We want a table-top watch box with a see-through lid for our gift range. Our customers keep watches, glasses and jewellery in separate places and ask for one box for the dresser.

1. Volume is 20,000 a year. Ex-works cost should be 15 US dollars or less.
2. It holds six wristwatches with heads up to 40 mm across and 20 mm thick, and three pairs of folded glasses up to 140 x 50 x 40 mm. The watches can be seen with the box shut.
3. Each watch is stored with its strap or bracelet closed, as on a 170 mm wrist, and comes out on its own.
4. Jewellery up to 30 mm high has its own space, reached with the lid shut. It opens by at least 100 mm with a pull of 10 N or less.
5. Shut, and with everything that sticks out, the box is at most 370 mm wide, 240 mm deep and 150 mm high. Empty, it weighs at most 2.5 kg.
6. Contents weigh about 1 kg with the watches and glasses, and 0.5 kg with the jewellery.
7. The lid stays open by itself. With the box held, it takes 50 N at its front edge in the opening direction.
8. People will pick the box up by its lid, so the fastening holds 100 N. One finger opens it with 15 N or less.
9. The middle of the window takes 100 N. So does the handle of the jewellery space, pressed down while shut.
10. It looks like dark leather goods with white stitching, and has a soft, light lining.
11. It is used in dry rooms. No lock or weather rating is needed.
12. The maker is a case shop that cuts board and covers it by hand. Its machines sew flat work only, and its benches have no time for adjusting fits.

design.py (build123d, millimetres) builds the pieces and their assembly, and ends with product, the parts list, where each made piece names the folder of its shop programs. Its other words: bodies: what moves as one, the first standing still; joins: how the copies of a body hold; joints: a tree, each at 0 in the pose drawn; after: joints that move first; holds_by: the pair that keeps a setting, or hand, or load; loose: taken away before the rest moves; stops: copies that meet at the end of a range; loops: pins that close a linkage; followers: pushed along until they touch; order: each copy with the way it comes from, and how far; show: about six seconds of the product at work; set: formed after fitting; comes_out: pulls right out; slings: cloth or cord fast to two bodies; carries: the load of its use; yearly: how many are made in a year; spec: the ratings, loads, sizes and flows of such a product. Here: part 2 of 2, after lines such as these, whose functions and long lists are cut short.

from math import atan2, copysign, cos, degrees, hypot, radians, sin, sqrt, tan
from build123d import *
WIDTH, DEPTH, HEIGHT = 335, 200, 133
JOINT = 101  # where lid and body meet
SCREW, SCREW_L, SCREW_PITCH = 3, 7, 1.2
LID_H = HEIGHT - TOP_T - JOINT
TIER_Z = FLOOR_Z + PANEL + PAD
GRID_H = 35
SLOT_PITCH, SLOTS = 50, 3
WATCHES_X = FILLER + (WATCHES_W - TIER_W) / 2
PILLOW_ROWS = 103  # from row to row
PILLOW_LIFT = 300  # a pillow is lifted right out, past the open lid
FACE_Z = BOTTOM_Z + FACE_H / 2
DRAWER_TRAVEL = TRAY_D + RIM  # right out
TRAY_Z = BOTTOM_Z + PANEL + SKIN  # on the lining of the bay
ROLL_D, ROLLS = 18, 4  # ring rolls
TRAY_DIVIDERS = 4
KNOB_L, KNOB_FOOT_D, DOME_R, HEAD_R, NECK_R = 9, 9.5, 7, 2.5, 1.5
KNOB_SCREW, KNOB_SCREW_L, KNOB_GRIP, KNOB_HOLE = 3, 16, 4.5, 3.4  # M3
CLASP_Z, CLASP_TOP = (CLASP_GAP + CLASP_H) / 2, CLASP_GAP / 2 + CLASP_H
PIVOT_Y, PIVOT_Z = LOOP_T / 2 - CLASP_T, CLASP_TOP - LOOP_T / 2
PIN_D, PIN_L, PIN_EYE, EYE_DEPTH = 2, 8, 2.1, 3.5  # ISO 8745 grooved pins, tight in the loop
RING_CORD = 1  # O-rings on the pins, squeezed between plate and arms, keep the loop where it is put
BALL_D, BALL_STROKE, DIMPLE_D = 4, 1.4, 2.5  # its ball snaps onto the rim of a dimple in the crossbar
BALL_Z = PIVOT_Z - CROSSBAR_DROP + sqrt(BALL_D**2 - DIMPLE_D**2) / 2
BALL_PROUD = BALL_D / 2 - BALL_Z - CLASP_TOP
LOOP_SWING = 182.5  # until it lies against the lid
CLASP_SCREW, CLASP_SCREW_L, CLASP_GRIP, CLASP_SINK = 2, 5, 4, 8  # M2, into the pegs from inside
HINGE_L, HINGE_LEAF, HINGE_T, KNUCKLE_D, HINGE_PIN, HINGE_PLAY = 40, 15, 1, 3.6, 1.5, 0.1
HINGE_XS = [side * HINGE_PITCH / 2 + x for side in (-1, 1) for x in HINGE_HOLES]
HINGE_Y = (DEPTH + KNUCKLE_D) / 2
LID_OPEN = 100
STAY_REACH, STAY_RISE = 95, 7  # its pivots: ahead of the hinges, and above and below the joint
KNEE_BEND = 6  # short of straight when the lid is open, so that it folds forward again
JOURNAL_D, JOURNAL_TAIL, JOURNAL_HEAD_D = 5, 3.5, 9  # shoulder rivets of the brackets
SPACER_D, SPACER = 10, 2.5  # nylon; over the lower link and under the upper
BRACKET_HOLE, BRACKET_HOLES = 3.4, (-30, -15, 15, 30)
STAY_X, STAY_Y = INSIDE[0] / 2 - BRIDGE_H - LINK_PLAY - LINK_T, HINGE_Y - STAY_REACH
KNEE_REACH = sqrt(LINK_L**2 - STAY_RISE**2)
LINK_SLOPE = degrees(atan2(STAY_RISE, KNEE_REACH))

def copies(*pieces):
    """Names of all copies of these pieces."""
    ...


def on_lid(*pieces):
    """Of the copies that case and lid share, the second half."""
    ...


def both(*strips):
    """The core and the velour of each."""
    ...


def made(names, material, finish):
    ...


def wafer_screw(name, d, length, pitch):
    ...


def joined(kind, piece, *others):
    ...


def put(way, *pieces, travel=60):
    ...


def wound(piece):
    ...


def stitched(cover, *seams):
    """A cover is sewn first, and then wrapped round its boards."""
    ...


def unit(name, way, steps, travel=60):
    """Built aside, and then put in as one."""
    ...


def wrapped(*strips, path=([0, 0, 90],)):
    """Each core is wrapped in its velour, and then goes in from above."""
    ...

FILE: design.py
def pillow_steps(foam, sleeve, left_end, right_end):
    return unit(f"covered {foam}", UP, [
        {"put": [foam]}, {"put": [left_end], "from": LEFT, "travel": 20},
        {"put": [right_end], "from": RIGHT, "travel": 20}, {"put": [sleeve], "in_place": "wound"}], 90)


UP, DOWN, FORE, AFT, LEFT, RIGHT = [0, 0, 1], [0, 0, -1], [0, -1, 0], [0, 1, 0], [-1, 0, 0], [1, 0, 0]

CORE = {"Pillow": "foam", "Ring roll": "foam", "Filler": "foam"}
LID_LINERS = {"Lid liner": 2, "Lid left liner": 1, "Lid right liner": 1}
STRIPS = {"Front liner": 1, "Back liner": 1, "Left liner": 1, "Right liner": 1, **LID_LINERS, "Border": 1,
          "Centre divider": 1, "Cross divider": 1, "Watch divider": SLOTS - 1, "Bay divider": 2,
          "Tray divider": TRAY_DIVIDERS, "Pillow": 2 * SLOTS, "Ring roll": ROLLS, "Filler": 1}
COUNT = {"Rim seam": 2, "Tray side": 2, "Drawer pad": 2, "Pillow end": 4 * SLOTS,
         "Clasp pin": 2, "Friction ring": 2, "Clasp screw": 4,
         "Hinge body leaf": 2, "Hinge lid leaf": 2, "Hinge screw": 2 * len(HINGE_XS),
         "Stay bracket": 2, "Bracket rivet": 2, "Stay spacer": 2, "Stay screw": 2 * len(BRACKET_HOLES),
         **{p: n for s, n in STRIPS.items() for p in both(s)}}
PILLOWS = list(zip(*map(copies, both("Pillow")), copies("Pillow end")[::2], copies("Pillow end")[1::2]))
BODY_BOARDS = ["Left side", "Right side", "Back", "Front", "Middle floor", "Bottom"]
LID_BOARDS = ["Lid front", "Lid back", "Lid left", "Lid right", "Top panel"]
DRAWER_BOARDS = ["Tray front", "Tray back", "Tray side", "Tray bottom", "Drawer face"]
THREAD = {"bought": "polyester sewing thread, tex 135", "material": "fabric", "finish": "white fabric"}
HINGE = {"bought": f"butt hinge {HINGE_L} x {2 * HINGE_LEAF} x {HINGE_T}", "material": "steel DC01", "finish": "nickel"}
CATCH = {"bought": "press-in ball plunger 5 x 6 with collar, ball 4, stroke 1.4, 3 to 6.5 N",
         "material": "stainless 304", "finish": "stainless steel"}
BOARD_SCREW = wafer_screw(f"blunt chipboard screw {SCREW} x {SCREW_L}", SCREW, SCREW_L, -SCREW_PITCH)
UNCLASPED = {"clasp": 45}

product = {
    "name": "Leatherette watch box with glass lid and drawer",
    "yearly": 20000,
    "pieces": {
        **made(BODY_BOARDS + LID_BOARDS + DRAWER_BOARDS, "MDF", "MDF"),
        **made(["Body band", "Lid band", "Top cover", "Face cover"], "leather", "#26272b leather"),
        **made(["Base sheet", "Bay lining", "Drawer pad"], "felt", "black felt"),
        **made([f"{strip} card" for strip in STRIPS if strip not in CORE], "card", "grey card"),
        **made([f"{strip} foam" for strip in CORE], "foam", "white foam"),
        **made([f"{strip} velour" for strip in STRIPS]
               + ["Floor pad", "Hinge cover", "Pillow end", "Tray band", "Tray base", "Tray pad"],
               "fabric", "#d6b98f fabric"),
        **made(["Clasp plate", "Clasp block", "Clasp loop"], "zinc", "chrome"),
        **made(["Knob"], "brass C360", "nickel"),
        **made(["Lower link", "Upper link", "Stay bracket"], "steel DC01", "nickel"),
        "Pane": {"bought": "toughened glass 305 x 170 x 2, edges ground", "material": "glass", "finish": "clear"},
        "Rim seam": THREAD, "Top seam": THREAD, "Window seam": THREAD, "Face seam": THREAD,
        "Hinge body leaf": HINGE, "Hinge lid leaf": HINGE, "Catch sleeve": CATCH, "Catch ball": CATCH,
        "Hinge screw": BOARD_SCREW, "Stay screw": BOARD_SCREW,
        "Clasp screw": wafer_screw(f"screw M{CLASP_SCREW} x {CLASP_SCREW_L} with locking patch",
                                   CLASP_SCREW, CLASP_SCREW_L, 0.4),
        "Friction ring": {"bought": f"ORING {PIN_D}x{RING_CORD}"},
        "Clasp pin": {"bought": f"grooved pin ISO 8745 {PIN_D} x {PIN_L}", "material": "stainless 304",
                      "finish": "stainless steel"},
        "Knob screw": {"bought": f"ISO7045 M{KNOB_SCREW}x{KNOB_SCREW_L}"},
        "Washer": {"bought": "ISO7089 M3"},
        "Knee washer": {"bought": "NYLON M4"},
        "Knee rivet": {"bought": "semi-tubular shoulder rivet 4 x 2.5, tail 3", "material": "brass C260",
                       "finish": "nickel", "set": True},
        "Bracket rivet": {"bought": "semi-tubular shoulder rivet 5 x 4.2, tail 3.5",
                          "material": "cold-heading steel C10C", "finish": "nickel", "set": True},
        "Stay spacer": {"bought": f"nylon spacer M{JOURNAL_D}, {SPACER_D} x {SPACER}", "material": "PA6",
                        "finish": "white plastic"},
    },
    "bodies": {
        "case": [],
        "lid": copies(*LID_BOARDS, "Lid band", "Top cover", "Top seam", "Window seam", "Pane", "Clasp plate",
                      "Friction ring", "Hinge lid leaf", *both("Border", *LID_LINERS))
        + on_lid("Rim seam", "Clasp screw", "Hinge screw", "Stay bracket", "Bracket rivet", "Stay spacer",
                 "Stay screw"),
        "loop": copies("Clasp loop", "Clasp pin"),
        "ball": copies("Catch ball"),
        "drawer": copies(*DRAWER_BOARDS, "Tray band", "Tray base", "Tray pad", "Face cover", "Face seam", "Knob",
                         "Knob screw", "Washer", *both("Tray divider", "Ring roll")),
        "lower link": copies("Lower link", "Knee rivet", "Knee washer"),
        "upper link": copies("Upper link"),
        "pillow": list(PILLOWS[-1]),
    },
    "joins": [
        *joined("glue", "Back", "Left side", "Right side", "Middle floor", "Bottom"),
        *joined("glue", "Front", "Left side", "Right side", "Middle floor"),
        *joined("glue", "Middle floor", "Left side", "Right side", "Floor pad"),
        *joined("glue", "Bottom", "Left side", "Right side"),
        *joined("glue", "Bay lining", "Bottom", "Base sheet"),
        ["Drawer pad-1", "Left side-1", "glue"], ["Drawer pad-2", "Right side-1", "glue"],
        *joined("glue", "Body band", *BODY_BOARDS, "Base sheet", "Front liner velour", "Left liner velour",
                "Right liner velour", "Hinge cover"),
        *joined("glue", "Hinge cover", "Back liner velour"),
        *joined("glue", "Floor pad", "Back liner card", "Centre divider card", "Cross divider card",
                "Watch divider card", "Bay divider card", "Filler foam"),
        *joined("glue", "Front liner velour", "Centre divider card", "Watch divider card"),
        *joined("glue", "Back liner velour", "Centre divider card", "Watch divider card"),
        *joined("glue", "Filler velour", "Left liner velour"),
        *joined("glue", "Cross divider card", "Filler velour", "Centre divider velour"),
        *joined("glue", "Bay divider card", "Right liner velour", "Centre divider velour"),
        *joined("rests", "Pillow velour", "Floor pad")[:-1],
        *joined("glue", "Lid front", "Lid left", "Lid right"),
        *joined("glue", "Lid back", "Lid left", "Lid right"),
        *joined("glue", "Lid band", *LID_BOARDS[:4], "Top cover", *both(*LID_LINERS)[1::2]),
        *joined("glue", "Top cover", "Top panel", "Pane"),
        *joined("glue", "Border velour", "Pane", *both(*LID_LINERS)[::2]),
        *joined("glue", "Tray side", "Tray front", "Tray back"),
        *joined("glue", "Tray bottom", "Tray front", "Tray back", "Tray side", "Tray pad", "Tray base"),
        *joined("glue", "Tray band", *DRAWER_BOARDS[:4], "Face cover", "Tray divider card"),
        *joined("glue", "Tray pad", "Tray divider card", "Ring roll velour"),
        *joined("glue", "Face cover", "Drawer face"),
        *[[core, cloth, "glue"] for strip in STRIPS for core, cloth in zip(*map(copies, both(strip)))],
        *[[end, under, "glue"] for foam, sleeve, *ends in PILLOWS for end in ends for under in (foam, sleeve)],
        ["Rim seam-1", "Body band-1", "sew"], ["Rim seam-2", "Lid band-1", "sew"],
        *joined("sew", "Top cover", "Top seam", "Window seam"),
        *joined("sew", "Face cover", "Face seam"),
        *joined("press", "Clasp pin", "Clasp loop"),
        *joined("press", "Catch sleeve", "Clasp block"),
        *joined("glue", "Knob screw", "Knob"),  # thread-locking adhesive
        *joined("stake", "Knee rivet", "Lower link"),
        *[[rivet, bracket, "stake"] for rivet, bracket in zip(copies("Bracket rivet"), copies("Stay bracket"))],
    ],

    "joints": [
        # Past 79 degrees the lid's own weight holds it open against the stay
        {"name": "lid", "type": "hinge", "on": "case", "moves": "lid", "at": [0, HINGE_Y, JOINT], "axis": LEFT,
         "range": [0, LID_OPEN], "after": UNCLASPED, "holds_by": "hand"},
        # Shut, the ball holds the loop; swung out, it stays clear of the block as the lid comes down
        {"name": "clasp", "type": "hinge", "on": "lid", "moves": "loop", "axis": LEFT, "range": [0, LOOP_SWING],
         "at": [0, PIVOT_Y - DEPTH / 2, JOINT + PIVOT_Z], "holds_by": ["Friction ring-1", "Clasp loop-1"]},
        {"name": "catch", "type": "slide", "on": "case", "moves": "ball", "axis": UP,
         "at": [0, PIVOT_Y - DEPTH / 2, JOINT + BALL_Z], "range": [BALL_PROUD - BALL_STROKE, BALL_PROUD]},
        {"name": "drawer", "type": "slide", "on": "case", "moves": "drawer", "at": [0, 0, TRAY_Z], "axis": FORE,
         "range": [0, DRAWER_TRAVEL], "comes_out": True, "holds_by": ["Drawer pad-1", "Tray band-1"]},
        {"name": "pillow", "type": "slide", "on": "case", "moves": "pillow", "axis": UP, "range": [0, PILLOW_LIFT],
         "at": [WATCHES_X + SLOT_PITCH, PILLOW_ROWS / 2, TIER_Z], "after": {**UNCLASPED, "lid": LID_OPEN},
         "loose": True},
        {"name": "stay", "type": "hinge", "on": "case", "moves": "lower link", "axis": LEFT,
         "at": [STAY_X, STAY_Y, JOINT - STAY_RISE], "range": [0, 90 + (LID_OPEN - KNEE_BEND) / 2 - LINK_SLOPE],
         "after": UNCLASPED},
        {"name": "knee", "type": "hinge", "on": "lower link", "moves": "upper link", "axis": LEFT,
         "at": [STAY_X, STAY_Y - KNEE_REACH, JOINT], "range": [KNEE_BEND + 2 * LINK_SLOPE - 180, 0],
         "after": UNCLASPED},
    ],
    "loops": [{"between": ["upper link", "lid"], "at": [STAY_X, STAY_Y, JOINT + STAY_RISE], "axis": LEFT}],
    "stops": [
        {"joint": "lid", "at": 0, "between": ["Lid band-1", "Body band-1"]},
        {"joint": "lid", "at": LID_OPEN, "between": ["Upper link-1", "Lower link-1"]},
        {"joint": "clasp", "at": 0, "between": ["Clasp loop-1", "Body band-1"]},
        {"joint": "clasp", "at": LOOP_SWING, "between": ["Clasp loop-1", "Top cover-1"]},
        {"joint": "drawer", "at": 0, "between": ["Face cover-1", "Body band-1"]},
    ],
    "followers": [{"joint": "catch", "between": ["Catch ball-1", "Clasp loop-1"], "toward": -1}],
    "slings": [["Hinge cover-1", "case", "lid"]],  # glued to both, and still slack when the stay stops the lid
    "order": [
        {"put": ["Back-1"]}, put(FORE, "Left side", "Right side"), put(FORE, "Middle floor", travel=DEPTH),
        put(FORE, "Front"), put(DOWN, "Bottom"), *stitched("Body band", "Rim seam-1"),
        wound("Bay lining"), put(DOWN, "Base sheet"), put(UP, "Floor pad"),
        {"put": ["Drawer pad-1"], "from": RIGHT, "travel": 20}, {"put": ["Drawer pad-2"], "from": LEFT, "travel": 20},
        *unit("lid frame", UP, [{"put": ["Lid back-1"]}, put(FORE, "Lid left", "Lid right"), put(FORE, "Lid front"),
                                *stitched("Lid band", "Rim seam-2")]),
        *unit("clasp", FORE, [  # its pegs place it, so nothing is set, and its screws go in with the lid open
            {"put": ["Clasp plate-1"]}, put(DOWN, "Clasp block"), put(DOWN, "Catch sleeve", "Catch ball"),
            put(DOWN, "Clasp loop"), put(UP, "Friction ring"), {"put": ["Clasp pin-1"], "from": LEFT, "travel": 20},
            {"put": ["Clasp pin-2"], "from": RIGHT, "travel": 20}]),
        put(AFT, "Hinge body leaf", "Hinge lid leaf"), put(AFT, "Hinge screw"),
        put(AFT, "Clasp screw"), put(UP, "Hinge cover"),
        *wrapped("Back liner", "Front liner", "Left liner", "Right liner", *LID_LINERS),
        *unit("stay", LEFT, [
            {"put": ["Lower link-1"]}, put(LEFT, "Knee washer"), put(LEFT, "Upper link"), put(LEFT, "Knee rivet"),
            {"put": ["Stay spacer-1"], "from": LEFT, "travel": 20},
            {"put": ["Stay spacer-2"], "from": RIGHT, "travel": 20},
            put(RIGHT, "Stay bracket"), put(LEFT, "Bracket rivet")]),
        put(LEFT, "Stay screw"), *wrapped("Bay divider", path=[[-SLOT_PITCH, 0, 0], [0, 0, 90]]),
        *wrapped("Filler", "Cross divider", "Watch divider", "Centre divider"),
        *[step for pillow in PILLOWS for step in pillow_steps(*pillow)],
        *unit("top", UP, [
            {"put": ["Top panel-1"]}, *stitched("Top cover", "Top seam-1", "Window seam-1"), put(DOWN, "Pane"),
            *unit("border", DOWN, [{"put": ["Border card-1"]}, wound("Border velour")])]),
        *unit("drawer", FORE, [
            {"put": ["Tray back-1"]}, put(FORE, "Tray side"), put(FORE, "Tray front"), put(DOWN, "Tray bottom"),
            wound("Tray band"), put(DOWN, "Tray base"),
            *unit("face", FORE, [{"put": ["Drawer face-1"]}, *stitched("Face cover", "Face seam-1")]),
            {"put": ["Washer-1"], "from": AFT, "travel": 20}, put(AFT, "Knob screw"), put(FORE, "Knob"),
            put(UP, "Tray pad"), *wrapped("Tray divider", "Ring roll")], DEPTH),
    ],
    "show": [
        {"move": {"clasp": 60}, "seconds": 0.5}, {"move": {"lid": LID_OPEN}, "seconds": 1.4},
        {"move": {"drawer": 120, "pillow": 2 * GRID_H}, "seconds": 1.3},
        {"move": {"drawer": 0, "pillow": 0}, "seconds": 1.2},
        {"move": {"lid": 0}, "seconds": 1.2}, {"move": {"clasp": 0}, "seconds": 0.5},
    ],
    "carries": [{"on": ["Middle floor-1"], "newtons": 12}, {"on": ["Tray bottom-1"], "newtons": 5}],
    "spec": {"size": [WIDTH, None, HEIGHT], "grams": 2270,
             "loads": [{"joint": "lid", "newtons": 50},
                       {"on": "Pane-1", "newtons": 100, "way": DOWN, "at": [0, 0, JOINT + LID_H]},
                       {"on": "Clasp block-1", "newtons": 100, "way": UP,
                        "at": [0, PIVOT_Y - DEPTH / 2, JOINT - CLASP_TOP]},
                       {"on": "Knob-1", "newtons": 100, "way": DOWN, "at": [0, -DEPTH / 2 - KNOB_L, FACE_Z]}],
             "work": [{"drive": "drawer", "by": "finger", "out": "drawer", "travel": 120},
                      {"drive": "clasp", "by": "finger", "out": "clasp", "travel": UNCLASPED["clasp"]},
                      {"drive": "lid", "by": "hand", "out": "lid", "travel": LID_OPEN}]},
}
